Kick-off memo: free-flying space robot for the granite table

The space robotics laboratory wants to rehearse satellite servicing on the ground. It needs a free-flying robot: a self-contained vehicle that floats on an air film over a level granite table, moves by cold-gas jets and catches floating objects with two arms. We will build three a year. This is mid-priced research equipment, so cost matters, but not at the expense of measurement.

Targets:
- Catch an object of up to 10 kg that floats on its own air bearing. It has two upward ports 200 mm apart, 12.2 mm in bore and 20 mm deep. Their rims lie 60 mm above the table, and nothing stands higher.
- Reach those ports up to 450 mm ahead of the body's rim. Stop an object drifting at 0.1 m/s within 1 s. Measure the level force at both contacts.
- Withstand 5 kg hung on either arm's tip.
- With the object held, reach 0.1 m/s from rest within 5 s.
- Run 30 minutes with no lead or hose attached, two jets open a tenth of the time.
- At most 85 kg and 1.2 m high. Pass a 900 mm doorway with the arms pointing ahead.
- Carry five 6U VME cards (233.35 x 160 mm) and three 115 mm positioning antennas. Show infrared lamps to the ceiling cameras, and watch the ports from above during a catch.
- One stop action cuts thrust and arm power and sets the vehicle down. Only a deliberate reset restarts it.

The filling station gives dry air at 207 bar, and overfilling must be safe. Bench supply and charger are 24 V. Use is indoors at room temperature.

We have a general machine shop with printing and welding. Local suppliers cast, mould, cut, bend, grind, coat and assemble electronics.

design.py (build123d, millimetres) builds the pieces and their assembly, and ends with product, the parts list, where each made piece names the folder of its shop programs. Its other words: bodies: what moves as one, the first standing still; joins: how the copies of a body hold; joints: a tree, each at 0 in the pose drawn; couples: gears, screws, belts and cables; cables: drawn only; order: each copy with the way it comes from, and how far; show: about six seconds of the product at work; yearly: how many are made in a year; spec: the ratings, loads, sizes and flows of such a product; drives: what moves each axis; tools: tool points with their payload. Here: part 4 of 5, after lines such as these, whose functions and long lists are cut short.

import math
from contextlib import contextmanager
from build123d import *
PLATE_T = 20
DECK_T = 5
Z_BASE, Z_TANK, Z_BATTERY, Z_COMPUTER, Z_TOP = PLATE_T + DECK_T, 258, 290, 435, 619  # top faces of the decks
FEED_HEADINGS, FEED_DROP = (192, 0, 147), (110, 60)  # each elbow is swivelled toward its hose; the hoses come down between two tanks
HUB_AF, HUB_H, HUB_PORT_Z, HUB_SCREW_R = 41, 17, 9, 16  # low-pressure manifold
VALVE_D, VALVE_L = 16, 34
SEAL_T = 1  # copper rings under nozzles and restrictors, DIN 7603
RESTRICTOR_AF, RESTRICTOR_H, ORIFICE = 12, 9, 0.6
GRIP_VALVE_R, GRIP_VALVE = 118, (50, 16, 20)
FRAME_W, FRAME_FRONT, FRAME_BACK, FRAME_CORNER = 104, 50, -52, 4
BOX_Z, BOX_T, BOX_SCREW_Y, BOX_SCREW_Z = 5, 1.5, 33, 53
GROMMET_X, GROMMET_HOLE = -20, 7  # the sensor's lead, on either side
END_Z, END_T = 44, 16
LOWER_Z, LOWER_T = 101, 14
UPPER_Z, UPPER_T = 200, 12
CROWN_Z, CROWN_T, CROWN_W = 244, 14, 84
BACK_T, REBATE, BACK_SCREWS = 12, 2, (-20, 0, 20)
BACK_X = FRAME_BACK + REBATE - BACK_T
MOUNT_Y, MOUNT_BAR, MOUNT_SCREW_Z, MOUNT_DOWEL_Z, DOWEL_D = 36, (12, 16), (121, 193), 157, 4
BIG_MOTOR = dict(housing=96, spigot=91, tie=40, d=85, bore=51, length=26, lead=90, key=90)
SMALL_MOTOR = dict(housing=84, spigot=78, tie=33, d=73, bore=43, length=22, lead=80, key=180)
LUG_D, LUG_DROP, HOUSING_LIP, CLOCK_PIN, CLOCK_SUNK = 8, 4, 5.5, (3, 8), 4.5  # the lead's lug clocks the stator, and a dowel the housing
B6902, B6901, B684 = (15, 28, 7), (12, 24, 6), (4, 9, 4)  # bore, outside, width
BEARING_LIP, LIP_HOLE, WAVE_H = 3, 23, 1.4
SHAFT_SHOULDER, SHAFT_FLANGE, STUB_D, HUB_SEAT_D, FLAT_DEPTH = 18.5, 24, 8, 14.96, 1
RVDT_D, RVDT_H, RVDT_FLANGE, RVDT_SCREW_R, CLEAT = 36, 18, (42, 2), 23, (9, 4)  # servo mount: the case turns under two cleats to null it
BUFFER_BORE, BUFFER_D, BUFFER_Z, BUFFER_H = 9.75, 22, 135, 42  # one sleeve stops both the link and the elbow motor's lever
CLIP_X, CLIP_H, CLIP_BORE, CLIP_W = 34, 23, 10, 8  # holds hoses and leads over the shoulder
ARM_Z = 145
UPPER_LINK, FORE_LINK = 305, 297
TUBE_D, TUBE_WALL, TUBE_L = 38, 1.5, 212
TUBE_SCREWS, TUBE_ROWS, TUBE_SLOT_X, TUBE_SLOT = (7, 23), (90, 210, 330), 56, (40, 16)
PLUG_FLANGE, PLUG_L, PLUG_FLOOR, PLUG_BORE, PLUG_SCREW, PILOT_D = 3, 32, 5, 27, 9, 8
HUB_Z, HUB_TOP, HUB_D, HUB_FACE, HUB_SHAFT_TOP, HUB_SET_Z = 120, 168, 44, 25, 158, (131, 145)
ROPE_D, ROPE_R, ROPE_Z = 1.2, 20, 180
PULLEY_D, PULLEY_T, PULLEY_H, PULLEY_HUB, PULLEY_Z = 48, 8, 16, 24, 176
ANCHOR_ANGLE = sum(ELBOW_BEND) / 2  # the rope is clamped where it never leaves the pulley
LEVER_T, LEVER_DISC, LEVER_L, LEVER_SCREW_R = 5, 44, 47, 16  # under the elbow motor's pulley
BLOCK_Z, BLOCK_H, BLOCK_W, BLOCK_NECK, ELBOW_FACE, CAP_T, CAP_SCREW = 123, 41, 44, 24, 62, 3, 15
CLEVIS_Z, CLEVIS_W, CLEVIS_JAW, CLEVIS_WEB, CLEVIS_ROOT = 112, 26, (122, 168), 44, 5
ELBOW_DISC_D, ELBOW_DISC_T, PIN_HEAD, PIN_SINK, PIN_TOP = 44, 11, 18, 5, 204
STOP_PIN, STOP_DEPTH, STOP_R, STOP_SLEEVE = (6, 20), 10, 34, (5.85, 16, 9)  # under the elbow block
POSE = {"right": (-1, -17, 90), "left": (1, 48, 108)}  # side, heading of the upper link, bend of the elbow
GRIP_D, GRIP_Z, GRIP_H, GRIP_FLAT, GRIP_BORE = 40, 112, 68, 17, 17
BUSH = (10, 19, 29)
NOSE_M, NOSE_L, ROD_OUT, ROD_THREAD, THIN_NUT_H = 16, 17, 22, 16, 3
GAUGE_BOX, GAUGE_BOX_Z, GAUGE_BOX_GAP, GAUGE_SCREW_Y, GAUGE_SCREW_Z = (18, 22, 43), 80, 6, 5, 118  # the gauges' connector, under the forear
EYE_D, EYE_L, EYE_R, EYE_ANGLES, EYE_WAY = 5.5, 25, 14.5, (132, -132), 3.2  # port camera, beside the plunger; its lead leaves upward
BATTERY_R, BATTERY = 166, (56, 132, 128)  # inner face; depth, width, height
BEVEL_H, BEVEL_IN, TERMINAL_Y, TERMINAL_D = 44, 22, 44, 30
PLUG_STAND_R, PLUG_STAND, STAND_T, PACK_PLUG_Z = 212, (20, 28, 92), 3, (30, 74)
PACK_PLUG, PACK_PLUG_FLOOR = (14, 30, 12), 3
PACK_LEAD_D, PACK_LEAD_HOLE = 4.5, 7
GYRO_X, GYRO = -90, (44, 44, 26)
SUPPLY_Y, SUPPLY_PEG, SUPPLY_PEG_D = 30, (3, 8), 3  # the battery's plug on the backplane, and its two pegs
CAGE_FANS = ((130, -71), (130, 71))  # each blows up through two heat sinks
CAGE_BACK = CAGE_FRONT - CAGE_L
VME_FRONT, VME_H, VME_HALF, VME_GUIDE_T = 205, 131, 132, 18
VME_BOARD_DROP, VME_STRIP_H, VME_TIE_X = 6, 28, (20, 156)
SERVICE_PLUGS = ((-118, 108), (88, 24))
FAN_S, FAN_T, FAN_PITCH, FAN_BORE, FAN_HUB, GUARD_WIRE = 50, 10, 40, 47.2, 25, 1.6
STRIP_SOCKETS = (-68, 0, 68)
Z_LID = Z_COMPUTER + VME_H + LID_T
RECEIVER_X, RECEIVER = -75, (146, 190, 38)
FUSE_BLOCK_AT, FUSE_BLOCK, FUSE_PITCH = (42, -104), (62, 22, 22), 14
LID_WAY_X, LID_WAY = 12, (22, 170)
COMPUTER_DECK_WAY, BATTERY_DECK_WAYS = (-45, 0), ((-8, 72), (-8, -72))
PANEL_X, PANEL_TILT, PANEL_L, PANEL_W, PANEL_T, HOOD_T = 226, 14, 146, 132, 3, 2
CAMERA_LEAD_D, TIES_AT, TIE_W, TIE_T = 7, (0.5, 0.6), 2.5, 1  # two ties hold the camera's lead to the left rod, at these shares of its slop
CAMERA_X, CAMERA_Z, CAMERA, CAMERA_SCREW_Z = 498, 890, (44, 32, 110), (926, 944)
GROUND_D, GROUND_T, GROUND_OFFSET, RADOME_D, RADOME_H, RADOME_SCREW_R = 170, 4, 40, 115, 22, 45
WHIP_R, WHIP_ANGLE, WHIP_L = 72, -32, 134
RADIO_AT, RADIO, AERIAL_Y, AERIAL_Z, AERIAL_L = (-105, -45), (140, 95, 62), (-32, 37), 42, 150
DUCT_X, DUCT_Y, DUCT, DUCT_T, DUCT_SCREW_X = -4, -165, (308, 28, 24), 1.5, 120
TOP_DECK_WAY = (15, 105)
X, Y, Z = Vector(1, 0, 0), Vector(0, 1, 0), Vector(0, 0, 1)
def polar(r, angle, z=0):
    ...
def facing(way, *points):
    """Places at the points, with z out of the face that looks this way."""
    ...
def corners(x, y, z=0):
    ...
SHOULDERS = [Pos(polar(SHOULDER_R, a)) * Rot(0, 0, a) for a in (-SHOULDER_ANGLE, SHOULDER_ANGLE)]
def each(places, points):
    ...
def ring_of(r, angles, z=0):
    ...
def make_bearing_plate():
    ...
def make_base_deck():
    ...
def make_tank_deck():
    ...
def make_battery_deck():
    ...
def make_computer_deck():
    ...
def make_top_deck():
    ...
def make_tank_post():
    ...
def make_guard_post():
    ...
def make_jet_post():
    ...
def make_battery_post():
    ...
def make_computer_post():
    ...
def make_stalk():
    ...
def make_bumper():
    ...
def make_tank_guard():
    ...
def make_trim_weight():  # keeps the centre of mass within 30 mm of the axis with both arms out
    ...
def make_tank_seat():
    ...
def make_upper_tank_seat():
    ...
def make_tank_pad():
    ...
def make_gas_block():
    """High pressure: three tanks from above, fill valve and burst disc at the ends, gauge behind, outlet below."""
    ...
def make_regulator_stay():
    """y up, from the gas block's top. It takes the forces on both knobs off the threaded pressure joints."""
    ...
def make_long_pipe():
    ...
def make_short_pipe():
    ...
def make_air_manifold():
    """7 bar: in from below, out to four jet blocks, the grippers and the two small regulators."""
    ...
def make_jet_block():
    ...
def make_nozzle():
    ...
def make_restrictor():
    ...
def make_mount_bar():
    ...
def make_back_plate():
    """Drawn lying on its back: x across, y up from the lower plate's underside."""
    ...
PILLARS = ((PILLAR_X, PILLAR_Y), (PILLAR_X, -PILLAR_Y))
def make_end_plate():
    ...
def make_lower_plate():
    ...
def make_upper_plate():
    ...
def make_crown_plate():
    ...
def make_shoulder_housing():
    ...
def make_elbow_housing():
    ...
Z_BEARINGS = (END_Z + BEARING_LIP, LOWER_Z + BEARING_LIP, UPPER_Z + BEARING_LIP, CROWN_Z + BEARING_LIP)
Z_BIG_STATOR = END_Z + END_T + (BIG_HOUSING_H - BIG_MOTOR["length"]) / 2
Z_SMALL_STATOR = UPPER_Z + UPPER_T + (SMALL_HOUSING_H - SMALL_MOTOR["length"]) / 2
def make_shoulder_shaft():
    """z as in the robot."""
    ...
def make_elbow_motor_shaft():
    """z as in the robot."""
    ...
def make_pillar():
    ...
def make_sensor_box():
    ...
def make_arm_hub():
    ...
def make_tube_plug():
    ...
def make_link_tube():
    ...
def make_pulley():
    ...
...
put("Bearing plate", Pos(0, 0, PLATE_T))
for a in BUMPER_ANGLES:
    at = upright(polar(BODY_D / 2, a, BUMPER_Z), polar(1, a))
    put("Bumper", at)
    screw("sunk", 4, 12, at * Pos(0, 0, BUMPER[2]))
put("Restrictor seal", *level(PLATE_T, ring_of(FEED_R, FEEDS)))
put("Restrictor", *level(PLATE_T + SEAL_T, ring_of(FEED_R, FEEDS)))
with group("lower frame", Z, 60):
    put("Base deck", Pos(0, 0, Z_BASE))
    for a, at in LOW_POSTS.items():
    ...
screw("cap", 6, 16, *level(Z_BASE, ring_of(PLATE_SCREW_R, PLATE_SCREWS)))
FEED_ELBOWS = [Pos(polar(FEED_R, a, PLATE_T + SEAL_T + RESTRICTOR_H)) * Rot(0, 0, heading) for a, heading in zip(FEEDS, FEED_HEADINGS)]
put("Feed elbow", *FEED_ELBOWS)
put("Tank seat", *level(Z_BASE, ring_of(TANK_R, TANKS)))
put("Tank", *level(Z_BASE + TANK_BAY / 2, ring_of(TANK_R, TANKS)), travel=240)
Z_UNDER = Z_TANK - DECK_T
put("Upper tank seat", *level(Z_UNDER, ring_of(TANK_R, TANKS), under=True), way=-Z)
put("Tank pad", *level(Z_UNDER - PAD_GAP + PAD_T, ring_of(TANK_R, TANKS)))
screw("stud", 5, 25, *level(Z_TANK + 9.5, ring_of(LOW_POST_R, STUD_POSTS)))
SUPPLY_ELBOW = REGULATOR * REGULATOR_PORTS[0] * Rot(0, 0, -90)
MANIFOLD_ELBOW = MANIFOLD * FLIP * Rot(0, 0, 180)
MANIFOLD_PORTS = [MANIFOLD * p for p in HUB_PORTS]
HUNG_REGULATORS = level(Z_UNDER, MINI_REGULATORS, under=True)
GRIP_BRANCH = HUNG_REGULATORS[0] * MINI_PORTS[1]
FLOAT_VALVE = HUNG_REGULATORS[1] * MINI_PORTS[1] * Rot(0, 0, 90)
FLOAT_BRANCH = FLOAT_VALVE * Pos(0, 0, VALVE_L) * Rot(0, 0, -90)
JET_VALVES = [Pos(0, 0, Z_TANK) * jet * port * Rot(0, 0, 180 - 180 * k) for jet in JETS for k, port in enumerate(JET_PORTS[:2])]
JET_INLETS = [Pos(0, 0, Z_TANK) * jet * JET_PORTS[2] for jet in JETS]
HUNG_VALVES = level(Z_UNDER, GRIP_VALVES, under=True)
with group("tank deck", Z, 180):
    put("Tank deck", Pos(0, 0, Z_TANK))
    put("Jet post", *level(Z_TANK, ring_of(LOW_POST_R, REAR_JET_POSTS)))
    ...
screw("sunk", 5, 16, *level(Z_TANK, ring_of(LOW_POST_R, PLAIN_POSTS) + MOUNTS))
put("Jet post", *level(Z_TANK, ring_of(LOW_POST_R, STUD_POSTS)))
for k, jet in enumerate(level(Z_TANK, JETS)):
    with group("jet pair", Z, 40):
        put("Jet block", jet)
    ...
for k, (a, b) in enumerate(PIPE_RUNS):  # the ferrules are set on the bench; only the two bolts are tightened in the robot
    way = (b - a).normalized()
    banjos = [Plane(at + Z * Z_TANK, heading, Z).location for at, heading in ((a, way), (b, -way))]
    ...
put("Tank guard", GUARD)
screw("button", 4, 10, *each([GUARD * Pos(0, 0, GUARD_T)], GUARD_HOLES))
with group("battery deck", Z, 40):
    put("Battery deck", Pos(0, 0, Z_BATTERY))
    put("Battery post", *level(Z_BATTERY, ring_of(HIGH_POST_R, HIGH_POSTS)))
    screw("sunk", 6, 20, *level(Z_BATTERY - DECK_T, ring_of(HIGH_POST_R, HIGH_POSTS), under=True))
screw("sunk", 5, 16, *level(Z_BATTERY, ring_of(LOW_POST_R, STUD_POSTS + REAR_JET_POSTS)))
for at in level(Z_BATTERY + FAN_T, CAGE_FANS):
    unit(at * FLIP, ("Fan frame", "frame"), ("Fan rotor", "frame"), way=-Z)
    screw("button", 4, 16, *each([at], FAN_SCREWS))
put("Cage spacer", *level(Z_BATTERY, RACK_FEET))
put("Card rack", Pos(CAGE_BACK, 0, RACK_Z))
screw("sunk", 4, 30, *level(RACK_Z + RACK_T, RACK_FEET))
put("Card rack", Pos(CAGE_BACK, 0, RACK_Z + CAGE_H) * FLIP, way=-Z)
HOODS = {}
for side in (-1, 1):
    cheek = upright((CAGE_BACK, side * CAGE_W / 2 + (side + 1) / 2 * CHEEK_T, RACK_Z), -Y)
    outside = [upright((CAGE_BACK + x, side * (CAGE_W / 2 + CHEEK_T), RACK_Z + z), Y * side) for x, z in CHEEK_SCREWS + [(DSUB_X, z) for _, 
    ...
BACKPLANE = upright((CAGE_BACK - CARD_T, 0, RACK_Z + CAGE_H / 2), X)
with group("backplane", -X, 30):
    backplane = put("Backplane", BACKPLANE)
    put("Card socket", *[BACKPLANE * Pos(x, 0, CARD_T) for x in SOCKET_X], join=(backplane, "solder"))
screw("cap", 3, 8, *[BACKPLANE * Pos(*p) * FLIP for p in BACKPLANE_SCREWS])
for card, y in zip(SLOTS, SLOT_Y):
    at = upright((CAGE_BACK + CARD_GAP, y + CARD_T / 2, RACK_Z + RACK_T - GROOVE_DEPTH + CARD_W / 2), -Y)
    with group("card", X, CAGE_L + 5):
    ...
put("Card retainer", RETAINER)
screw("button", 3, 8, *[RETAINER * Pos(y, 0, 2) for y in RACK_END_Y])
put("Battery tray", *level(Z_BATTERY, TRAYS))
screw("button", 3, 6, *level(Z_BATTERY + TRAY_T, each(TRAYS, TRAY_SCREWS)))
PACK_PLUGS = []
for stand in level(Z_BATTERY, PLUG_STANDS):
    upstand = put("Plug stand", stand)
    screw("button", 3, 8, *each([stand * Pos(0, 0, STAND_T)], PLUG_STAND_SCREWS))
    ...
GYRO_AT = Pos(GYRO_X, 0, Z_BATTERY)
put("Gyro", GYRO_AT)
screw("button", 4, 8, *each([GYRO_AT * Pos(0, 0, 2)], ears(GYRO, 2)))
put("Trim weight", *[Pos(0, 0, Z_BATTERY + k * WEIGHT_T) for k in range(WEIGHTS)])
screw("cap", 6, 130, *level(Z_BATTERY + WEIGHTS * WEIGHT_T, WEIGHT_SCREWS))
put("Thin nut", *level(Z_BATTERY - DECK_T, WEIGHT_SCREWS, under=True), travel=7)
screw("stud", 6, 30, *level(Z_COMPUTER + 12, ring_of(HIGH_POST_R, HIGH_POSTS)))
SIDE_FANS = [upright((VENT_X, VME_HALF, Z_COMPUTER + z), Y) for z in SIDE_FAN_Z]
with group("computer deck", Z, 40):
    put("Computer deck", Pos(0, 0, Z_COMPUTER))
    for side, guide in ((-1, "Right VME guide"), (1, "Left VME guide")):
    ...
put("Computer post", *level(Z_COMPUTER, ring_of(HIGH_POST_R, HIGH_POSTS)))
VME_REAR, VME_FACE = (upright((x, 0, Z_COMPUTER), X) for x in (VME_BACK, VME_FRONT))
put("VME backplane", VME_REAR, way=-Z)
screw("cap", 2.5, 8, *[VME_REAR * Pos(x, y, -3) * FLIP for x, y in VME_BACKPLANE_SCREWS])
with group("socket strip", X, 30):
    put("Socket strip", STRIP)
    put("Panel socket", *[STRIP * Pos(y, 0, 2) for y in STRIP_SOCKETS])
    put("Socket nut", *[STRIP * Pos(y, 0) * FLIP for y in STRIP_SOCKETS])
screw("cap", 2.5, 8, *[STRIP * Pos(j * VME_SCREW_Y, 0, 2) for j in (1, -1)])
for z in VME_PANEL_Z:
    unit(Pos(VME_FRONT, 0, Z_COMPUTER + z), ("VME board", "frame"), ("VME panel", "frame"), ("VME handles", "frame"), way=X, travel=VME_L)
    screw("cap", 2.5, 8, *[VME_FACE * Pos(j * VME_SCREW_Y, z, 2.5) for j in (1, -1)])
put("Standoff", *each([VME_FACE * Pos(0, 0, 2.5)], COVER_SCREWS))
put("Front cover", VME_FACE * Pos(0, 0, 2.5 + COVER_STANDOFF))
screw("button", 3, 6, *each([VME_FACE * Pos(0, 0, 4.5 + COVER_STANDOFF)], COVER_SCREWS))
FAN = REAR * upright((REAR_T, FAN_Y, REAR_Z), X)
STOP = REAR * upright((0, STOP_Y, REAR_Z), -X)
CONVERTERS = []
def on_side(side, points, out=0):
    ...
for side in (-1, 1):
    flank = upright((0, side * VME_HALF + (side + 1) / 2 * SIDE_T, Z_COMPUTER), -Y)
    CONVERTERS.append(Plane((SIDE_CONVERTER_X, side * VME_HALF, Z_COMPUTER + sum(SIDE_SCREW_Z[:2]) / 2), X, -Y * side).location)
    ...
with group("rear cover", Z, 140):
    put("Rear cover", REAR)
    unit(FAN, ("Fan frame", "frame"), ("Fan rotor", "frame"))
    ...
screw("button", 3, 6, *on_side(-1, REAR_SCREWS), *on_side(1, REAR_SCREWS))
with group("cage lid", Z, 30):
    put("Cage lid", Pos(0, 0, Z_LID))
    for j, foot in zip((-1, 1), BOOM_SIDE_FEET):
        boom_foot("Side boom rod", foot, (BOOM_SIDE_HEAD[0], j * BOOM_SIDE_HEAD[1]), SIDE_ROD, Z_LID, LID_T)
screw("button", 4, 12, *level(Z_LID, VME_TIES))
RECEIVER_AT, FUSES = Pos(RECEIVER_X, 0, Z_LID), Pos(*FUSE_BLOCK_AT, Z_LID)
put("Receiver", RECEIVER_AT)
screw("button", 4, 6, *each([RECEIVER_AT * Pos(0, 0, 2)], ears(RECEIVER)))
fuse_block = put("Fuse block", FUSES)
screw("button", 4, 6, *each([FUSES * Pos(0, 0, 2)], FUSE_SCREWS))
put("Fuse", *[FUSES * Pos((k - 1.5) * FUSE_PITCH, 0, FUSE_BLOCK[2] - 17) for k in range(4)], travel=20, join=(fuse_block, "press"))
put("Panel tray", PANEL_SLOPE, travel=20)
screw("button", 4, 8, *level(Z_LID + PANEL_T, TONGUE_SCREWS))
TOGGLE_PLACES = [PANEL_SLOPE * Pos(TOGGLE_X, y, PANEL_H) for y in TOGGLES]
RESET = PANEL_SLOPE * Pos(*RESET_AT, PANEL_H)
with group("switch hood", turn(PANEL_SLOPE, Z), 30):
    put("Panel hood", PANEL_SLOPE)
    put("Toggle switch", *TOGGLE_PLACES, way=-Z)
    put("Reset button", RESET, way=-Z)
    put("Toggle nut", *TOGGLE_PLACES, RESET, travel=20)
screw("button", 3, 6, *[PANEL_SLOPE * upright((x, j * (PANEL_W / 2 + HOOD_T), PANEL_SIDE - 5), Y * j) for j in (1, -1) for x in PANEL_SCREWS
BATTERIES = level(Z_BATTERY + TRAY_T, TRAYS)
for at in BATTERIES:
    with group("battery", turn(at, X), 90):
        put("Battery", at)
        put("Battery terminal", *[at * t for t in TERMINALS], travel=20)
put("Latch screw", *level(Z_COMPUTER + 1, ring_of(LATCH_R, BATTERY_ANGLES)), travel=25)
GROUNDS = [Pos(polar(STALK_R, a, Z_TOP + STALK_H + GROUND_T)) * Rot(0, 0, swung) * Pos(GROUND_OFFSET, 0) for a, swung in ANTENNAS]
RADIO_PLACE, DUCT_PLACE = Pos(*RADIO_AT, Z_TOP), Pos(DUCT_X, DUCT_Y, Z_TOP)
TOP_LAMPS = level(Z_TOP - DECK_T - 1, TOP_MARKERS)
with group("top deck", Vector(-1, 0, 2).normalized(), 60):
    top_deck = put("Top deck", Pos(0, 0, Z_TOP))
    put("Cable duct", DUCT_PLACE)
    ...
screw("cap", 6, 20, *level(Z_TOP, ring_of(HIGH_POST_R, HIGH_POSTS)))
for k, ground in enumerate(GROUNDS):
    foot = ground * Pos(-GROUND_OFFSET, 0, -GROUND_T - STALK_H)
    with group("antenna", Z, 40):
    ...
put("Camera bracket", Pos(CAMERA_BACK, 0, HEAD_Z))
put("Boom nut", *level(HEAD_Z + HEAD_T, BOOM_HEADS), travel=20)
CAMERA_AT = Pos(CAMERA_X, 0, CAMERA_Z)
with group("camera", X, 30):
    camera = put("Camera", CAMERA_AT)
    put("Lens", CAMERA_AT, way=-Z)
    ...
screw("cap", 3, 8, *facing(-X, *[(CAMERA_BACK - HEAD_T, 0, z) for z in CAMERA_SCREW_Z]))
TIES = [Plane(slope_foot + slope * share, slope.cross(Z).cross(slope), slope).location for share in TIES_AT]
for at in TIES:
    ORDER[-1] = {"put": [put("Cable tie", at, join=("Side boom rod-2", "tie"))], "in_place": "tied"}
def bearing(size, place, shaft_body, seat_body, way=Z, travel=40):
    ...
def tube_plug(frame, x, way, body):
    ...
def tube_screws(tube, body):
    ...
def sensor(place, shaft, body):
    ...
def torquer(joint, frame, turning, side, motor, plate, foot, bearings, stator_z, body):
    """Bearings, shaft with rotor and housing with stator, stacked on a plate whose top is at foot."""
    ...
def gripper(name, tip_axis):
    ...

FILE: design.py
def arm(name, frame):
    side, heading, bend = POSE[name]
    upper, drive, fore = f"{name} upper link", f"{name} elbow motor", f"{name} forearm"
    link = Pos(frame.position) * Rot(0, 0, heading)
    elbow = link * Pos(UPPER_LINK, 0)
    forearm = elbow * Rot(0, 0, -side * bend)
    tip_axis = forearm * Pos(FORE_LINK, 0)
    tubes = link * Pos(HUB_FACE + PLUG_FLANGE, 0, ARM_Z), forearm * Pos(ELBOW_FACE + PLUG_FLANGE, 0, ARM_Z)
    at = lambda z: frame * Pos(0, 0, z)
    with group(f"{name} arm", turn(frame, X), 110):
        plate = put("End plate", at(END_Z))
        shaft, shoulder_motor = torquer("Shoulder", frame, link, side, BIG_MOTOR, plate, END_Z + END_T, Z_BEARINGS[:2], Z_BIG_STATOR, upper)
        put("Lower plate", at(LOWER_Z), travel=70)
        screw("cap", 4, 65, *[at(END_Z) * Pos(*p) * FLIP for p in corners(BIG_MOTOR["tie"], BIG_MOTOR["tie"])])
        sensor(at(END_Z) * FLIP, shaft, upper)
        put("Sensor box", at(BOX_Z), way=-Z, travel=70)
        screw("button", 3, 6, *[frame * upright((i * FRAME_FRONT, j * BOX_SCREW_Y, BOX_SCREW_Z), X * i) for i in (1, -1) for j in (1, -1)])
        put("Grommet", *[frame * upright((GROMMET_X, j * FRAME_W / 2, END_Z - RVDT_H / 2), Y * j) for j in (1, -1)], travel=8)
        for p in PILLARS:
            put("Buffer", at(BUFFER_Z) * Pos(*p), travel=70, join=(put("Pillar", at(LOWER_Z + LOWER_T) * Pos(*p)), "press"))
        with group("upper link", Z, 100):
            put("Arm hub", link * Pos(0, 0, HUB_Z), body=upper)
            tube = put("Link tube", tubes[0], way=X, body=upper, join=(tube_plug(link, HUB_FACE, X, upper), "glue"))
            with group("elbow block", turn(link, X), 40):
                block = put("Elbow block", elbow * Pos(0, 0, BLOCK_Z), body=upper)
                JOINS.append([tube_plug(elbow, -ELBOW_FACE, -X, upper), tube, "glue"])
                for p in (SHUT_STOP, polar(STOP_R, side * OPEN_STOP)):
                    pin = put("Stop pin", elbow * Pos(p + Z * (BLOCK_Z + STOP_DEPTH)) * FLIP, body=upper, join=(block, "press"))
                    put("Stop sleeve", elbow * Pos(p + Z * BLOCK_Z) * FLIP, body=upper, join=(pin, "press"))
                z = BLOCK_Z + BEARING_LIP
                put("Elbow collar", elbow * Pos(0, 0, z) * FLIP, way=-Z, travel=50, body=fore)
                JOINS.append([bearing(6901, elbow * Pos(0, 0, z), fore, upper, travel=50)[1], block, "press"])
                put("Outer spacer", elbow * Pos(0, 0, z + B6901[2]), body=upper)
                put("Inner spacer", elbow * Pos(0, 0, z + B6901[2]), body=fore)
                JOINS.append([bearing(6901, elbow * Pos(0, 0, z + B6901[2] + ELBOW_SPAN), fore, upper)[1], block, "press"])
                put("Elbow collar", elbow * Pos(0, 0, BLOCK_Z + BLOCK_H), body=fore)
                put("Bearing cap", elbow * Pos(0, 0, BLOCK_Z + BLOCK_H), body=upper)
                screw("sunk", 3, 8, *each([elbow * Pos(0, 0, BLOCK_Z + BLOCK_H + CAP_T)], CAP_SCREWS), body=upper)
            tube_screws(tubes[0], upper)
        screw("sunk", 5, 16, link * Pos(0, 0, HUB_TOP), body=upper)
        screw("set", 5, 12, *[link * upright((FLAT_DEPTH - B6902[0] / 2 + 0.02 - 12, 0, z), -X) for z in HUB_SET_Z], body=upper)
        with group("forearm", turn(forearm, X), 70):
            put("Clevis", forearm * Pos(0, 0, CLEVIS_Z), body=fore)
            tube = put("Link tube", tubes[1], way=X, body=fore, join=(tube_plug(forearm, ELBOW_FACE, X, fore), "glue"))
            with group("gripper", turn(forearm, X), 40):
                parts = gripper(name, tip_axis)
            JOINS.append([parts["plug"], tube, "glue"])
            tube_screws(tubes[1], fore)
        put("Elbow disc", elbow * Pos(0, 0, CLEVIS_Z - ELBOW_DISC_T), way=-Z, body=fore)
        put("Elbow pin", forearm, way=-Z, travel=110, body=fore)
        on_flat = FLAT_DEPTH - B6901[0] / 2
        screw("set", 4, 8, forearm * upright((on_flat - 8, 0, (CLEVIS_JAW[1] + PULLEY_Z) / 2), -X), body=fore)
        rotor = Pos(frame.position) * Rot(0, 0, heading - side * bend + 180)
        with group("elbow drive", Z, 40):
            plate = put("Upper plate", at(UPPER_Z))
            shaft, elbow_motor = torquer("Elbow", frame, rotor, side, SMALL_MOTOR, plate, UPPER_Z + UPPER_T, Z_BEARINGS[2:], Z_SMALL_STATOR, drive)
            put("Crown plate", at(CROWN_Z))
            screw("cap", 4, 55, *each([at(CROWN_Z + CROWN_T)], corners(SMALL_MOTOR["tie"], SMALL_MOTOR["tie"])))
            sensor(at(CROWN_Z + CROWN_T), shaft, drive)
            put("Hose clip", at(CROWN_Z + CROWN_T) * Pos(CLIP_X, 0))
            with group("cable loop", -Z, 30):
                driver = put("Pulley", rotor * Pos(0, 0, PULLEY_Z), body=drive)
                driven = put("Pulley", forearm * Pos(0, 0, PULLEY_Z), body=fore)
                rope = put("Rope", link * Pos(0, 0, ROPE_Z), body=upper)
                bench[-1][-1] = {"put": [rope], "in_place": "wound"}
                for wheel, body in ((rotor, drive), (forearm, fore)):
                    anchor = wheel * Pos(polar(ROPE_R, side * ANCHOR_ANGLE, ROPE_Z))
                    screw("set", 3, 3, *[anchor * face * Pos(0, 0, ROPE_D / 2 + 3) for face in (FLIP, Pos())], body=body)
                lever = rotor * Pos(0, 0, PULLEY_Z - LEVER_T / 2) * Rot(0, 0, side * ANCHOR_ANGLE) * (FLIP if side < 0 else Pos())
                put("Stop lever", lever, way=-Z * side, body=drive)
                screw("button", 3, 12, *[rotor * Pos(p) * FLIP for p in ring_of(LEVER_SCREW_R, (0, 180), PULLEY_Z - LEVER_T)], body=drive)
            screw("set", 4, 6, rotor * upright((on_flat - 6, 0, PULLEY_Z + (PULLEY_T + PULLEY_H) / 2), -X), body=drive)
        screw("cap", 5, 20, *each([at(UPPER_Z + UPPER_T)], PILLARS))
        put("Elbow washer", elbow * Pos(0, 0, PULLEY_Z + PULLEY_H), body=fore)
        put("Elbow nut", elbow * Pos(0, 0, PULLEY_Z + PULLEY_H + 2), body=fore)
        screw("set", 4, 6, forearm * upright((on_flat - 6, 0, PULLEY_Z + (PULLEY_T + PULLEY_H) / 2), -X), body=fore)
        put("Back plate", frame * upright((BACK_X, 0, LOWER_Z), X), way=-Z)
        screw("cap", 5, 20, *[frame * upright((BACK_X, y, z), -X) for y in BACK_SCREWS for z in (LOWER_Z + LOWER_T / 2, UPPER_Z + UPPER_T / 2)])
    screw("cap", 6, 22, *[frame * upright((BACK_X + BACK_T, j * MOUNT_Y, z), X) for j in (1, -1) for z in MOUNT_SCREW_Z], depth=FRAME_FRONT - FRAME_BACK)
    return dict(parts, side=side, frame=frame, link=link, elbow=elbow, forearm=forearm, tip_axis=tip_axis, tubes=tubes,
                shoulder_motor=shoulder_motor, elbow_motor=elbow_motor, pulleys=[driven, driver], rope=rope)


ARMS = {name: arm(name, frame) for name, frame in zip(POSE, SHOULDERS)}


# ================================================================ hoses and cables
CABLES = []


def run_of(d, way, bow):
    """From corner to corner in arcs of up to bow diameters' radius; a corner is a point on the frame, or (body, point)."""
    bodies, p = zip(*[(c[0], Vector(c[1])) if isinstance(c, tuple) and isinstance(c[0], str) else ("frame", Vector(c)) for c in way])
    legs = [b - a for a, b in zip(p, p[1:])]
    ways = [leg.normalized() for leg in legs]
    tans = [0, *(math.tan(math.radians(u.get_angle(v) / 2)) + 1e-6 for u, v in zip(ways, ways[1:])), 0]
    through = [(bodies[0], p[0], ways[0])]
    for k in range(1, len(legs)):
        r = min(bow * d, *(legs[j].length / (tans[j] + tans[j + 1]) for j in (k - 1, k)))
        u, v, reach = ways[k - 1], ways[k], r * tans[k]
        crown = [(p[k] + (v - u).normalized() * (math.hypot(r, reach) - r), (u + v).normalized())] if tans[k] > 0.5 else []
        through += [(bodies[k], at, heading) for at, heading in [(p[k] - u * reach, u), *crown, (p[k] + v * reach, v)]]
    through.append((bodies[-1], p[-1], ways[-1]))
    return [t for k, t in enumerate(through) if k in (0, len(through) - 1) or min((t[1] - through[j][1]).length for j in (k - 1, -1)) > 1]


def cable(d, finish, *way, then=(), bow=6):
    """then: a second run, reached in a free arch from the end of the first."""
    through = run_of(d, way, bow) + (run_of(d, then, bow) if then else [])
    CABLES.append({"d": d, "finish": finish, "through": [[body, listed(at), listed(heading)] for body, at, heading in through]})


def spot(place, x=0, y=0, z=0):
    return (place * Pos(x, y, z)).position


def out_of(place, z, lead=20, x=0, y=0):
    """The mouth of a port or plug, and a point straight ahead of it."""
    return [spot(place, x, y, z), spot(place, x, y, z + lead)]


def into(*port, **more):
    return out_of(*port, **more)[::-1]


def mouth(elbow):
    return elbow * facing(X, (ELBOW_REACH, 0, ELBOW_H))[0]


# ---------------------------------------------------------------- air: 7 bar to the jets and the grippers' lift, 2 bar to their plunge and to the air bearing
HOSE, RED, YELLOW, WHITE_LEAD, GREY, BLACK_LEAD = "clear", "#c03a40 plastic", "#d8b030 plastic", "white plastic", "grey plastic", "black rubber"
Z_HOSE, Z_LEAD, Z_FEED = Z_TANK + HUB_PORT_Z, Z_TANK + 21, PLATE_T + SEAL_T + RESTRICTOR_H + ELBOW_H
Z_HUNG = Z_UNDER - 13
cable(6, HOSE, *out_of(mouth(SUPPLY_ELBOW), 0, 30), (-115, 0, Z_TANK - ELBOW_H), spot(mouth(MANIFOLD_ELBOW)))
for inlet, port_number, bends in zip(JET_INLETS, (0, 2, 3, 5), ([(55, 122)], [(-150, 84)], [(-72, -60), (-32, -96), (-44, -150)], [(122, -45)])):
    cable(6, HOSE, *out_of(MANIFOLD_PORTS[port_number], PUSH_IN[6][1], 24), *[(x, y, Z_HOSE) for x, y in bends], spot(inlet, z=PUSH_IN[6][1]))
for elbow, j, floor in zip(FEED_ELBOWS, (0, 1, -1), ([], [(0, 25), (-70, 0)], [(30, 20), (35, -60)])):
    drop = polar(*FEED_DROP) + polar(5 * j, FEED_DROP[1] + 90)
    cable(4, HOSE, *out_of(FLOAT_BRANCH, BRANCH_L, 22, x=j * BRANCH_PITCH), drop + Z * 175, drop + Z * Z_FEED, *[(u, v, Z_FEED) for u, v in floor], spot(mouth(elbow)))
for regulator, x, way in zip(HUNG_REGULATORS, (0, -BRANCH_PITCH), ((2, 124), (16, 124))):
    cable(4, HOSE, *out_of(MANIFOLD_PORTS[1], BRANCH_L, 54, x=x), (*way, Z_HUNG), *into(regulator * MINI_PORTS[0], PUSH_IN[4][1], 22))
VALVE_INLETS = [[valve * facing(-X, (-GRIP_VALVE[0] / 2, j * 4, 13))[0] for j in (side, -side)] for valve, side in zip(HUNG_VALVES, (1, -1))]  # lift, plunge
cable(4, HOSE, *out_of(MANIFOLD_PORTS[4], PUSH_IN[4][1], 18), *into(VALVE_INLETS[0][0], 0, 28))
cable(4, HOSE, *out_of(MANIFOLD_PORTS[1], BRANCH_L, 68, x=BRANCH_PITCH), (-4, 112, Z_HUNG - 4), (14, 56, Z_HUNG), *into(VALVE_INLETS[1][0], 0, 26))
for inlets, j, bends in zip(VALVE_INLETS, (1, -1), ([(19, 90, 216), (26, -10, 226)], [(29, 110, 216), (14, 44, 232)])):
    cable(4, HOSE, *out_of(GRIP_BRANCH, BRANCH_L, 22, x=j * BRANCH_PITCH / 2), *bends, *into(inlets[1], 0, 34))


def backplane(gap, z, lead=26):
    """Into a header on the backplane's back, between two slots."""
    return into(BACKPLANE * Pos(HEADER_X[gap], z) * FLIP, 0, lead)


def up_to(way, dx, dy, gap, z):
    """From the jet bay through the battery deck."""
    x, y = BATTERY_DECK_WAYS[way][0] + dx, BATTERY_DECK_WAYS[way][1] + dy
    return [(x, y, Z_LEAD), (x, y, spot(BACKPLANE, y=z).Z - 16), *backplane(gap, z, 22)]


# ---------------------------------------------------------------- valve leads
JET_LEADS = ([(140, 92), (60, 70)], [(85, 150)], [(-110, 172), (-40, 140)], [(-180, 112), (-120, 128), (-50, 132)],
             [(-172, -112), (-120, -122), (-50, -128)], [(-110, -178), (-35, -150)], [(85, -150)], [(150, -92), (70, -95)])
for k, (valve, bends) in enumerate(zip(JET_VALVES, JET_LEADS)):
    socket = valve * facing(X, (12, 0, VALVE_L / 2))[0]
    cable(2.5, YELLOW, *out_of(socket, 0, 11), *[(x, y, Z_LEAD) for x, y in bends], *up_to(k // 4, 6 - 4 * (k % 4), 0, (6, 2)[k // 4], 4 * (k % 4) - 30))
cable(2.5, YELLOW, *out_of(FLOAT_VALVE * facing(X, (12, 0, VALVE_L / 2))[0], 0, 14), (44, 140, 190), (22, 120, 232), (21, 116, Z_LEAD), *up_to(0, 0, 9, 6, -10))
cable(2.5, YELLOW, spot(HUNG_VALVES[0], -15, 8, 12), spot(HUNG_VALVES[0], -15, 24, 12), (28, -68, Z_HUNG), (28, -68, Z_LEAD), *up_to(1, 8, 9, 2, -10))
cable(2.5, YELLOW, spot(HUNG_VALVES[1], -20, -8, 6), spot(HUNG_VALVES[1], -20, -30, 6), (16, 104, Z_HUNG + 6), (16, 104, Z_LEAD), *up_to(0, 8, 7, 6, -14))


# ---------------------------------------------------------------- arms
Z_CLIP = CROWN_Z + CROWN_T + CLIP_H


def arm_cables(name, a):
    side, frame, upper, fore = a["side"], a["frame"], f"{name} upper link", f"{name} forearm"
    inboard = lambda x, y, z: spot(frame, x, -side * y, z)
    on_link = lambda x, y, z: (upper, spot(a["link"], x, -side * y, z))
    on_fore = lambda x, y, z: (fore, spot(a["forearm"], x, -side * y, z))
    first, second = (HUB_FACE + PLUG_FLANGE + x for x in (TUBE_SLOT_X, TUBE_L - TUBE_SLOT_X))
    third, fourth = (ELBOW_FACE + PLUG_FLANGE + x for x in (TUBE_SLOT_X, TUBE_L - TUBE_SLOT_X))

    def down(pins, k, x, y):
        """From a plug's hood over the deck's edge, to the shoulder's inboard side."""
        start, ahead = out_of(HOODS[side, pins], 0, 32 if pins == 25 else 48, y=4 * k)
        return [start, ahead + Vector(0, 4 * k * side, 0), inboard(x + 18, y - 22, 312), inboard(x, y, 275)]

    def through_clip(y, z):
        """Over the sensor, through the clip, and out in a free arch of about 150 mm; the ends of the swing need 137."""
        return [inboard(CLIP_X + 12, y, Z_CLIP + z), inboard(CLIP_X + 20, y, Z_CLIP + z + 3)]

    def through_links(y, z):
        """Down into the upper link, over the elbow's axis in a slack arch, and through the forearm."""
        return [on_link(first + z, y, 172), on_link(first + z - 6, y, ARM_Z + z), on_link(second - 4, y, ARM_Z + z), on_link(second + 32, y, 194 + z), on_link(UPPER_LINK - 28, y, 213 + z),
                on_fore(28, y, 213 + z), on_fore(third - 32, y, 194 + z), on_fore(third + 4, y, ARM_Z + z), on_fore(fourth - 6, y, ARM_Z + z)]

    for k, (motor, z) in enumerate(((BIG_MOTOR, Z_BIG_STATOR), (SMALL_MOTOR, Z_SMALL_STATOR))):
        lead = frame * facing(polar(1, -side * motor["lead"]), polar(motor["housing"] / 2, -side * motor["lead"], z + motor["length"] - LUG_DROP))[0]
        cable(3, (RED, BLACK_LEAD)[k], *down(9, k - 0.5, 4 + 6 * k, 70 - 6 * k), *into(lead, 0, 22))
    cable(3, YELLOW, *down(25, -1.5, -3, 70), inboard(GROMMET_X, 72, END_Z - RVDT_H / 2), inboard(GROMMET_X, 36, END_Z - RVDT_H / 2), spot(frame, -8, -side * 16, END_Z - RVDT_H / 2))
    z = CROWN_Z + CROWN_T + RVDT_H / 2
    cable(3, YELLOW, spot(HOODS[side, 25], y=6), spot(HOODS[side, 25], y=6, z=22), inboard(10, 0, 325), inboard(26, -30, 325), inboard(24, -56, z + 20), inboard(4, -46, z), inboard(0, -RVDT_D / 2, z), bow=12)
    for j, port, finish in zip((1, -1), a["ports"], (HOSE, RED)):
        valve, height = HUNG_VALVES[side > 0], spot(port).Z
        cable(4, finish, spot(valve, GRIP_VALVE[0] / 2, side * j * 4, 13), inboard(-47.5, 2.1 * j, Z_HUNG), inboard(-47.5, 2.1 * j, Z_CLIP - 1), *through_clip(2.1 * j, -1),
              then=[*through_links(3 * j, -3), on_fore(fourth + 12 - 4 * (j < 0), 3 * j, height), (fore, spot(port, z=PUSH_IN[4][1]))])
    box_x, box_y, gauge = FORE_LINK - GRIP_FLAT - GAUGE_BOX_GAP - GAUGE_BOX[0] / 2, GAUGE_BOX[1] / 2, a["gauges"][2 + side]
    for k, end in enumerate((
        [on_fore(fourth + 8, 6, 182), on_fore(fourth + 22, 30, 176), on_fore(box_x, 30, 106), on_fore(box_x, box_y, 106)],
        [on_fore(fourth + 4, -6, 185), on_fore(FORE_LINK - 34, -9, 283), (fore, spot(a["marker"], -1.5, 0, -1.1))],
    )):
        j = 1 - 2 * k
        cable(2, (YELLOW, WHITE_LEAD)[k], *out_of(HOODS[side, 25], 0, 28 + 4 * k, y=4 * k - 2), inboard(4, 1.2 * j, Z_CLIP + 3), *through_clip(1.2 * j, 3), then=[*through_links(5.5 * j, 4), *end])
    cable(2, YELLOW, on_fore(box_x, box_y, 88), on_fore(box_x, 36, 88), *[(f"{name} plunger", spot(gauge, z=z)) for z in (33, 0.3)])
    # from the vision card's front to the port camera
    cable(2, BLACK_LEAD, (VME_FRONT + 2.5, side * 70, 557), (VME_FRONT + 36, side * 74, 555), (246, side * 122, 510), inboard(4, -10, 430), inboard(4, -3.4, Z_CLIP + 2), *through_clip(-3.4, 2),
          then=[*through_links(-6.5, 0), on_fore(fourth + 14, -6.5, 178), *[(fore, spot(a["eye"], x, 0, h)) for x, h in ((-28, 88), (0, 88), (0, 79.5), (0, EYE_L))]])
    for pins, z, gap in ((25, -14, 4 + side), (9, 26, (1, 8)[side > 0])):  # from the cage's sockets to the backplane
        tail, height = spot(HOODS[side, pins], z=-HOOD_L - 6), spot(BACKPLANE, y=z).Z
        cable(4, GREY, tail, tail + Vector(-8, -10 * side, 0), (160, side * 101, height), (138, side * 120, height), (10, side * 120, height), *backplane(gap, z), bow=5)


for name, a in ARMS.items():
    arm_cables(name, a)

# ---------------------------------------------------------------- supply: blocks, plugs, fuses, backplane and converters
Z_OVER = Z_COMPUTER - DECK_T - 5  # between the batteries and the deck above
FUSE_SIDE = FUSE_BLOCK_AT[1] + FUSE_BLOCK[1] / 2


def from_fuses(k):
    """The k-th lead out of the fuse block's side, and down through the lid."""
    x, y, z = FUSE_BLOCK_AT[0] - 2 + 5 * k, FUSE_SIDE + 18 + 6 * k, Z_LID + 14
    return [(x, FUSE_SIDE, z), (x, y, z), (LID_WAY_X, y, z), (LID_WAY_X, y, Z_LID - 30)]


for k, battery in enumerate(BATTERIES):
    side, near, lower = (1, 1, -1, -1)[k], (1, -1, -1, 1)[k], k % 2
    plug = PACK_PLUGS[(side > 0) * 2 + 1 - lower]
    for j in (1, -1):  # the terminal beside the plug, and the far one
        post_at, shift = battery * TERMINALS[j * near > 0], 3 * j
        along = [spot(battery, BATTERY[0] + 2, near * 14, BATTERY[2] - BEVEL_H + 6)] * (j < 0)
        cable(3, BLACK_LEAD, *out_of(post_at, 4, 12), *along, spot(battery, BATTERY[0] + 9, near * 64, BATTERY[2] - BEVEL_H + 10 + shift), *into(plug, PACK_PLUG[2], 22, x=-near * 4, y=shift))
    x, y = 3 - 6 * lower, side * (PLUG_STAND_R - 20)
    cable(PACK_LEAD_D, BLACK_LEAD, *out_of(plug * FLIP, 0, 20), (x, y, Z_OVER), (x - 6, side * 75, Z_OVER), (x - 6, side * 75, 470), *from_fuses(k)[::-1], bow=3.5)
cable(5, RED, *from_fuses(4), *backplane(0, SUPPLY_Y))
for k, converter in enumerate(CONVERTERS):
    cable(4, RED, *from_fuses(5 + k), *into(converter, CONVERTER[2], 24, x=-14, y=20 - 40 * k))
cable(4, RED, *out_of(CONVERTERS[0], CONVERTER[2], 24, x=-50, y=-20), *into(VME_REAR * Pos(-60, 45) * FLIP, 3, 30))
cable(4, RED, *out_of(CONVERTERS[1], CONVERTER[2], 30, x=-50, y=20), *backplane(7, 30, 34))
for k, (plug, run, x, lift) in enumerate(zip(on_side(-1, SERVICE_PLUGS) + on_side(1, SERVICE_PLUGS), (  # bench supply and charger
    [(-60, -122), (20, -132)], [(62, -130)], [(-60, 122), (40, 122), (84, -70), (84, -126), (40, -134)], [(92, 100), (92, -130), (50, -138)],
), (-22, 20, -2, 8), (10, 10, 21, 16))):
    top, z = spot(plug, 0, PACK_PLUG[1] / 2, 6), Z_LID + lift
    cable(PACK_LEAD_D, BLACK_LEAD, top, (top.X, top.Y, z), *[(u, v, z) for u, v in run], spot(FUSES, x, -FUSE_BLOCK[1] / 2, 10), bow=4)

# ---------------------------------------------------------------- switches, computer and sensors
for k, switch in enumerate([RESET] + TOGGLE_PLACES):
    y = -26 + 4 * k
    cable(2.5, WHITE_LEAD, *out_of(switch * FLIP, HOOD_T + 14, 14), spot(PANEL_SLOPE, 0, y, 10), (140, y, Z_LID + 12), (LID_WAY_X, y, Z_LID + 12), (LID_WAY_X - 4, y, 440), *backplane(0, -8 - 3 * k, 30))
cable(3, RED, *out_of(STOP * FLIP, 28, 30), (-40, -40, 440), *backplane(0, -26, 44))
for (x, y), gap in zip(CAGE_FANS, (1, 8)):
    z = Z_BATTERY + FAN_T - 3
    cable(2.5, BLACK_LEAD, (x - FAN_S / 2, y, z), (CAGE_BACK - 20, y, z), *backplane(gap, -24, 18))
cable(2.5, BLACK_LEAD, spot(FAN, 0, -FAN_S / 2, 5), spot(FAN, 0, -FAN_S / 2 - 14, 5), (-84, -80, 471), *into(CONVERTERS[0], CONVERTER[2], 16, x=-80, y=-10))
for k, fan in enumerate(SIDE_FANS):
    y, z = VME_HALF + 7, Z_LID + 5 + 3 * k
    cable(2.5, BLACK_LEAD, spot(fan, FAN_S / 2, 0, 7), spot(fan, FAN_S / 2 + 20 - 8 * k, 0, 7), (113 + 8 * k, y, z + 4), (70, 100 - 4 * k, z), (LID_WAY_X + 4, 58 - 4 * k, z + 2),
          (LID_WAY_X + 4, 50 - 4 * k, 470), *into(CONVERTERS[0], CONVERTER[2], 40, x=-30, y=-10 - 10 * k), bow=4)
cable(2, WHITE_LEAD, *out_of(CONVERTERS[1], CONVERTER[2], 30, x=-70, y=20), *into(CONVERTERS[0], CONVERTER[2], 30, x=-70, y=-20))
legs = [spot(lamp, z=-3) for lamp in TOP_LAMPS]
cable(2, WHITE_LEAD, legs[0], (-150, -45, legs[0].Z), legs[1])
cable(2, WHITE_LEAD, legs[1], legs[2])
cable(2, WHITE_LEAD, legs[2], (LID_WAY_X, 40, 590), (LID_WAY_X - 6, 40, 440), *backplane(7, -24, 50))
cable(3, GREY, *out_of(GYRO_AT * facing(X, (GYRO[0] / 2, 0, 16))[0], 0, 30), *backplane(7, -20, 44))
cable(7, GREY, *out_of(VME_REAR * Pos(0, 45) * FLIP, 3, 44), *backplane(4, 0, 48))
for y in STRIP_SOCKETS:
    z = Z_COMPUTER + VME_STRIP_H / 2
    cable(3, GREY, (VME_FRONT - 11, y, z), (2, y + 12, z), *into(VME_REAR * Pos(y + 14, 60) * FLIP, 3, 28))
cable(4, GREY, spot(RECEIVER_AT, RECEIVER[0] / 2, 30, 22), (LID_WAY_X + 3, 30, Z_LID + 22), (LID_WAY_X, 30, Z_LID - 20), *into(VME_REAR * Pos(30, 85) * FLIP, 3, 24))
cable(4, BLACK_LEAD, *out_of(RADIO_PLACE * facing(Y, (30, RADIO[1] / 2, 20))[0], 0, 40), (TOP_DECK_WAY[0], TOP_DECK_WAY[1] - 4, Z_TOP + 24), (TOP_DECK_WAY[0], TOP_DECK_WAY[1] - 10, Z_TOP - 16), (LID_WAY_X, 72, Z_LID + 10), (LID_WAY_X - 6, 72, Z_LID - 20),
      *into(VME_REAR * Pos(60, 85) * FLIP, 3, 24))
cable(3, BLACK_LEAD, *out_of(GROUNDS[1] * Pos(polar(WHIP_R, WHIP_ANGLE)) * FLIP, GROUND_T, 30), (-190, 130, 640), *into(RADIO_PLACE * facing(Y, (-50, RADIO[1] / 2, 20))[0], 0, 40))
Z_COAX = spot(RECEIVER_AT, z=RECEIVER_SOCKETS[0].Z).Z
for ground, socket, run in zip(GROUNDS, RECEIVER_SOCKETS[::-1], (
    [(22, 110, 650), (22, 112, Z_COAX + 6), (-185, 112, Z_COAX)],
    [(-70, 90, 630), (8, 110, 636), (8, 114, Z_COAX - 4), (-205, 118, Z_COAX - 4)],
    [(-15, -178, 665), (-50, DUCT_Y, 632), (-165, DUCT_Y + 4, 634), (-196, -166, 634), (-196, -178, 585), (-216, -186, 505), (-178, -152, 490), (-195, -70, 520)],
)):
    cable(4, WHITE_LEAD, *out_of(ground * facing(-X, RADOME_SOCKET)[0], 0, 30), *run, *into(RECEIVER_AT * facing(-X, socket)[0], 0, 30), bow=10)

cable(CAMERA_LEAD_D, BLACK_LEAD, *out_of(CAMERA_AT, CAMERA[2] + CAMERA_PLUG_L, 34), (430, 12, 1056), (355, 35, 965), (372, 55, 845), spot(TIES[1], TIED_APART, 0, 40), spot(TIES[0], TIED_APART, 0, -25),
      (232, 130, 680), (262, 92, 556), (VME_FRONT + 2.5, 84, 557), bow=20)


def copies(piece, shape):
    return [place * shape for place in PLACES[piece]]


if __name__ == "__main__":
    assembly = Compound(children=[
        *copies("Bearing plate", make_bearing_plate()),  # Bearing plate
        *copies("Bumper", make_bumper()),  # Bumper
        *copies("Restrictor seal", make_ring(8.2, 11.5, SEAL_T)),  # Restrictor seal
        *copies("Restrictor", make_restrictor()),  # Restrictor
        *copies("Base deck", make_base_deck()),  # Base deck
        *copies("Tank post", make_tank_post()),  # Tank post
        *copies("Guard post", make_guard_post()),  # Guard post
        *copies("Mount bar", make_mount_bar()),  # Mount bar
        *copies("Mount dowel", make_dowel(DOWEL_D, 16)),  # Mount dowel
        *copies("Feed elbow", make_push_in_elbow(5, 4)),  # Feed elbow
        *copies("Tank seat", make_tank_seat()),  # Tank seat
        *copies("Tank", make_tank()),  # Tank
        *copies("Upper tank seat", make_upper_tank_seat()),  # Upper tank seat
        *copies("Tank pad", make_tank_pad()),  # Tank pad
        *copies("Pipe fitting", make_pipe_fitting()),  # Pipe fitting
        *copies("Banjo bolt", make_banjo_bolt()),  # Banjo bolt
        *copies("Tank deck", make_tank_deck()),  # Tank deck
        *copies("Jet post", make_jet_post()),  # Jet post
        *copies("Gas block", make_gas_block()),  # Gas block
        *copies("Fill valve", make_fill_valve()),  # Fill valve
        *copies("Burst disc", make_burst_disc()),  # Burst disc
        *copies("Gauge", make_gauge()),  # Gauge
        *copies("Shut-off valve", make_shut_off_valve()),  # Shut-off valve
        *copies("Filter", make_filter()),  # Filter
        *copies("Regulator", make_regulator()),  # Regulator
        *copies("Regulator stay", make_regulator_stay()),  # Regulator stay
        *copies("Supply elbow", make_push_in_elbow(6, 6)),  # Supply elbow
        *copies("Relief valve", make_relief_valve()),  # Relief valve
        *copies("Air manifold", make_air_manifold()),  # Air manifold
        *copies("Hose fitting", make_push_in(6, 6)),  # Hose fitting
        *copies("Line fitting", make_push_in(6, 4)),  # Line fitting
        *copies("Mini regulator", make_mini_regulator()),  # Mini regulator
        *copies("Gripper branch", make_branch(2)),  # Gripper branch
        *copies("Solenoid valve", make_solenoid_valve()),  # Solenoid valve
        *copies("Float branch", make_branch(3)),  # Float branch
        *copies("Manifold elbow", make_push_in_elbow(10, 6)),  # Manifold elbow
        *copies("Gripper valve", make_gripper_valve()),  # Gripper valve
        *copies("Jet block", make_jet_block()),  # Jet block
        *copies("Nozzle seal", make_ring(6.2, 10, SEAL_T)),  # Nozzle seal
        *copies("Nozzle", make_nozzle()),  # Nozzle
        *copies("Long pipe", make_long_pipe()),  # Long pipe
        *copies("Short pipe", make_short_pipe()),  # Short pipe
        *copies("Tank guard", make_tank_guard()),  # Tank guard
        *copies("Battery deck", make_battery_deck()),  # Battery deck
        *copies("Battery post", make_battery_post()),  # Battery post
        *copies("Cage spacer", make_cage_spacer()),  # Cage spacer
        *copies("Card rack", make_card_rack()),  # Card rack
        *copies("Cage cheek", make_cage_cheek()),  # Cage cheek
        *copies("D-sub socket 25", make_dsub_socket(25)),  # D-sub socket 25
        *copies("D-sub plug 25", make_dsub_plug(25)),  # D-sub plug 25
        *copies("D-sub socket 9", make_dsub_socket(9)),  # D-sub socket 9
        *copies("D-sub plug 9", make_dsub_plug(9)),  # D-sub plug 9
        *copies("Backplane", make_backplane()),  # Backplane
        *copies("Card socket", make_card_socket()),  # Card socket
        *copies("Power card", make_power_card()),  # Power card
        *copies("Card plug", make_card_plug()),  # Card plug
        *copies("Amplifier card", make_amplifier_card()),  # Amplifier card
        *copies("Heat sink", make_heat_sink()),  # Heat sink
        *copies("NPN transistor", make_to220()),  # NPN transistor
        *copies("PNP transistor", make_to220()),  # PNP transistor
        *copies("Thermal switch", make_to220(legs=2)),  # Thermal switch
        *copies("Valve card", make_valve_card()),  # Valve card
        *copies("Sensor card", make_sensor_card()),  # Sensor card
        *copies("Card retainer", make_card_retainer()),  # Card retainer
        *copies("Battery tray", make_battery_tray()),  # Battery tray
        *copies("Plug stand", make_plug_stand()),  # Plug stand
        *copies("Lead grommet", make_lead_grommet()),  # Lead grommet
        *copies("Power connector", make_pack_plug()),  # Power connector
        *copies("Gyro", make_gyro()),  # Gyro
        *copies("Trim weight", make_trim_weight()),  # Trim weight
        *copies("Thin nut", make_nut(6, 10, THIN_NUT_H)),  # Thin nut
        *copies("Computer deck", make_computer_deck()),  # Computer deck
        *copies("Right VME guide", make_right_vme_guide()),  # Right VME guide
        *copies("Left VME guide", make_left_vme_guide()),  # Left VME guide
        *copies("Fan frame", make_fan_frame()),  # Fan frame
        *copies("Fan rotor", make_fan_rotor()),  # Fan rotor
        *copies("Fan guard", make_fan_guard()),  # Fan guard
        *copies("Computer post", make_computer_post()),  # Computer post
        *copies("VME backplane", make_vme_backplane()),  # VME backplane
        *copies("Socket strip", make_socket_strip()),  # Socket strip
        *copies("Panel socket", make_panel_socket()),  # Panel socket
        *copies("Socket nut", make_nut(12, 18, 6)),  # Socket nut
        *copies("VME board", make_vme_board()),  # VME board
        *copies("VME panel", make_vme_panel()),  # VME panel
        *copies("VME handles", make_vme_handles()),  # VME handles
        *copies("Standoff", make_standoff()),  # Standoff
        *copies("Front cover", make_front_cover()),  # Front cover
        *copies("Side panel", make_side_panel()),  # Side panel
        *copies("Converter", make_converter()),  # Converter
        *copies("Corner strip", make_corner_strip()),  # Corner strip
        *copies("Rear cover", make_rear_cover()),  # Rear cover
        *copies("Fan nut", make_nut(4, 7, 3.2)),  # Fan nut
        *copies("Stop button body", make_stop_body()),  # Stop button body
        *copies("Stop button head", make_stop_head()),  # Stop button head
        *copies("Stop button nut", make_ring(16, 20, 4)),  # Stop button nut
        *copies("Cage lid", make_cage_lid()),  # Cage lid
        *copies("Side boom rod", make_side_boom_rod()),  # Side boom rod
        *copies("Boom nut", make_nut(6, 10, 5.2)),  # Boom nut
        *copies("Receiver", make_receiver()),  # Receiver
        *copies("Fuse block", make_fuse_block()),  # Fuse block
        *copies("Fuse", make_fuse()),  # Fuse
        *copies("Panel tray", make_panel_tray()),  # Panel tray
        *copies("Panel hood", make_panel_hood()),  # Panel hood
        *copies("Toggle switch", make_toggle_switch()),  # Toggle switch
        *copies("Reset button", make_reset_button()),  # Reset button
        *copies("Toggle nut", make_nut(6, 8, 2)),  # Toggle nut
        *copies("Battery", make_battery()),  # Battery
        *copies("Battery terminal", make_battery_terminal()),  # Battery terminal
        *copies("Latch screw", make_thumb_screw()),  # Latch screw
        *copies("Top deck", make_top_deck()),  # Top deck
        *copies("Cable duct", make_cable_duct()),  # Cable duct
        *copies("Radio", make_radio()),  # Radio
        *copies("Aerial", make_aerial()),  # Aerial
        *copies("Middle boom rod", make_middle_boom_rod()),  # Middle boom rod
        *copies("Marker", make_led()),  # Marker
        *copies("Stalk", make_stalk()),  # Stalk
        *copies("Ground plate", make_ground_plate()),  # Ground plate
        *copies("Antenna", make_antenna()),  # Antenna
        *copies("Whip", make_whip()),  # Whip
        *copies("Camera bracket", make_camera_bracket()),  # Camera bracket
        *copies("Camera", make_camera()),  # Camera
        *copies("Lens", make_lens()),  # Lens
        *copies("Filter ring", make_filter_ring()),  # Filter ring
        *copies("Filter glass", make_filter_glass()),  # Filter glass
        *copies("Camera plug", make_camera_plug()),  # Camera plug
        *copies("Cable tie", make_cable_tie()),  # Cable tie
        *copies("End plate", make_end_plate()),  # End plate
        *copies("Housing dowel", make_dowel(*CLOCK_PIN)),  # Housing dowel
        *copies("Bearing 6902 inner", make_inner_ring(B6902)),  # Bearing 6902 inner
        *copies("Bearing 6902 outer", make_outer_ring(B6902)),  # Bearing 6902 outer
        *copies("Shoulder shaft", make_shoulder_shaft()),  # Shoulder shaft
        *copies("Rotor key", make_key()),  # Rotor key
        *copies("Shoulder rotor", make_rotor(BIG_MOTOR)),  # Shoulder rotor
        *copies("Shoulder housing", make_shoulder_housing()),  # Shoulder housing
        *copies("Shoulder stator", make_stator(BIG_MOTOR)),  # Shoulder stator
        *copies("Wave washer", make_wave_washer()),  # Wave washer
        *copies("Lower plate", make_lower_plate()),  # Lower plate
        *copies("RVDT case", make_rvdt_case()),  # RVDT case
        *copies("RVDT rotor", make_ring(STUB_D, 16, RVDT_H - 2)),  # RVDT rotor
        *copies("Sensor cleat", make_cleat()),  # Sensor cleat
        *copies("Sensor box", make_sensor_box()),  # Sensor box
        *copies("Grommet", make_grommet()),  # Grommet
        *copies("Pillar", make_pillar()),  # Pillar
        *copies("Buffer", make_ring(BUFFER_BORE, BUFFER_D, BUFFER_H)),  # Buffer
        *copies("Arm hub", make_arm_hub()),  # Arm hub
        *copies("Tube plug", make_tube_plug()),  # Tube plug
        *copies("Link tube", make_link_tube()),  # Link tube
        *copies("Elbow block", make_elbow_block()),  # Elbow block
        *copies("Stop pin", make_dowel(*STOP_PIN)),  # Stop pin
        *copies("Stop sleeve", make_ring(*STOP_SLEEVE)),  # Stop sleeve
        *copies("Bearing 6901 inner", make_inner_ring(B6901)),  # Bearing 6901 inner
        *copies("Bearing 6901 outer", make_outer_ring(B6901)),  # Bearing 6901 outer
        *copies("Outer spacer", make_outer_spacer()),  # Outer spacer
        *copies("Inner spacer", make_inner_spacer()),  # Inner spacer
        *copies("Bearing cap", make_bearing_cap()),  # Bearing cap
        *copies("Elbow collar", make_elbow_collar()),  # Elbow collar
        *copies("Clevis", make_clevis()),  # Clevis
        *copies("Gripper body", make_gripper_body()),  # Gripper body
        *copies("Ball bush", make_ring(*BUSH)),  # Ball bush
        *copies("Gripper nose", make_gripper_nose()),  # Gripper nose
        *copies("Port camera", make_port_camera()),  # Port camera
        *copies("Gauge connector", make_gauge_connector()),  # Gauge connector
        *copies("Gripper cap", make_gripper_cap()),  # Gripper cap
        *copies("Cylinder body", make_cylinder_body()),  # Cylinder body
        *copies("Cylinder rod", make_cylinder_rod()),  # Cylinder rod
        *copies("Plunger", make_plunger()),  # Plunger
        *copies("Cylinder fitting", make_cylinder_fitting()),  # Cylinder fitting
        *copies("Gripper rod", make_gripper_rod()),  # Gripper rod
        *copies("Marker plate", make_marker_plate()),  # Marker plate
        *copies("Yoke", make_yoke()),  # Yoke
        *copies("Guide pin", make_dowel(DOWEL_D, 45)),  # Guide pin
        *copies("Force beam", make_force_beam()),  # Force beam
        *copies("Strain gauge", make_strain_gauge()),  # Strain gauge
        *copies("Bearing 684 inner", make_inner_ring(B684)),  # Bearing 684 inner
        *copies("Bearing 684 outer", make_outer_ring(B684)),  # Bearing 684 outer
        *copies("Tip", make_tip()),  # Tip
        *copies("Elbow disc", make_elbow_disc()),  # Elbow disc
        *copies("Elbow pin", make_elbow_pin()),  # Elbow pin
        *copies("Upper plate", make_upper_plate()),  # Upper plate
        *copies("Elbow motor shaft", make_elbow_motor_shaft()),  # Elbow motor shaft
        *copies("Elbow rotor", make_rotor(SMALL_MOTOR)),  # Elbow rotor
        *copies("Elbow housing", make_elbow_housing()),  # Elbow housing
        *copies("Elbow stator", make_stator(SMALL_MOTOR)),  # Elbow stator
        *copies("Crown plate", make_crown_plate()),  # Crown plate
        *copies("Hose clip", make_hose_clip()),  # Hose clip
        *copies("Pulley", make_pulley()),  # Pulley
        *copies("Rope", make_rope()),  # Rope
        *copies("Stop lever", make_stop_lever()),  # Stop lever
        *copies("Elbow washer", make_ring(10.5, 20, 2)),  # Elbow washer
        *copies("Elbow nut", make_nut(10, 16, 5)),  # Elbow nut
        *copies("Back plate", make_back_plate()),  # Back plate
        *copies("Button screw M3x5", make_screw("button", 3, 5)),  # Button screw M3x5
        *copies("Button screw M3x6", make_screw("button", 3, 6)),  # Button screw M3x6
        *copies("Button screw M3x8", make_screw("button", 3, 8)),  # Button screw M3x8
        *copies("Button screw M3x10", make_screw("button", 3, 10)),  # Button screw M3x10
        *copies("Button screw M3x12", make_screw("button", 3, 12)),  # Button screw M3x12
        *copies("Button screw M4x6", make_screw("button", 4, 6)),  # Button screw M4x6
        *copies("Button screw M4x8", make_screw("button", 4, 8)),  # Button screw M4x8
        *copies("Button screw M4x10", make_screw("button", 4, 10)),  # Button screw M4x10
        *copies("Button screw M4x12", make_screw("button", 4, 12)),  # Button screw M4x12
        *copies("Button screw M4x16", make_screw("button", 4, 16)),  # Button screw M4x16
        *copies("Button screw M4x18", make_screw("button", 4, 18)),  # Button screw M4x18
        *copies("Button screw M4x20", make_screw("button", 4, 20)),  # Button screw M4x20
        *copies("Cap screw M2.5x8", make_screw("cap", 2.5, 8)),  # Cap screw M2.5x8
        *copies("Cap screw M3x6", make_screw("cap", 3, 6)),  # Cap screw M3x6
        *copies("Cap screw M3x8", make_screw("cap", 3, 8)),  # Cap screw M3x8
        *copies("Cap screw M3x10", make_screw("cap", 3, 10)),  # Cap screw M3x10
        *copies("Cap screw M3x22", make_screw("cap", 3, 22)),  # Cap screw M3x22
        *copies("Cap screw M3x25", make_screw("cap", 3, 25)),  # Cap screw M3x25
        *copies("Cap screw M4x12", make_screw("cap", 4, 12)),  # Cap screw M4x12
        *copies("Cap screw M4x16", make_screw("cap", 4, 16)),  # Cap screw M4x16
        *copies("Cap screw M4x55", make_screw("cap", 4, 55)),  # Cap screw M4x55
        *copies("Cap screw M4x65", make_screw("cap", 4, 65)),  # Cap screw M4x65
        *copies("Cap screw M5x12", make_screw("cap", 5, 12)),  # Cap screw M5x12
        *copies("Cap screw M5x16", make_screw("cap", 5, 16)),  # Cap screw M5x16
        *copies("Cap screw M5x20", make_screw("cap", 5, 20)),  # Cap screw M5x20
        *copies("Cap screw M6x16", make_screw("cap", 6, 16)),  # Cap screw M6x16
        *copies("Cap screw M6x20", make_screw("cap", 6, 20)),  # Cap screw M6x20
        *copies("Cap screw M6x22", make_screw("cap", 6, 22)),  # Cap screw M6x22
        *copies("Cap screw M6x130", make_screw("cap", 6, 130)),  # Cap screw M6x130
        *copies("Set screw M3x3", make_screw("set", 3, 3)),  # Set screw M3x3
        *copies("Set screw M3x8", make_screw("set", 3, 8)),  # Set screw M3x8
        *copies("Set screw M4x6", make_screw("set", 4, 6)),  # Set screw M4x6
        *copies("Set screw M4x8", make_screw("set", 4, 8)),  # Set screw M4x8
        *copies("Set screw M5x12", make_screw("set", 5, 12)),  # Set screw M5x12
        *copies("Stud M5x25", make_screw("stud", 5, 25)),  # Stud M5x25
        *copies("Stud M6x30", make_screw("stud", 6, 30)),  # Stud M6x30
        *copies("Countersunk screw M3x8", make_screw("sunk", 3, 8)),  # Countersunk screw M3x8
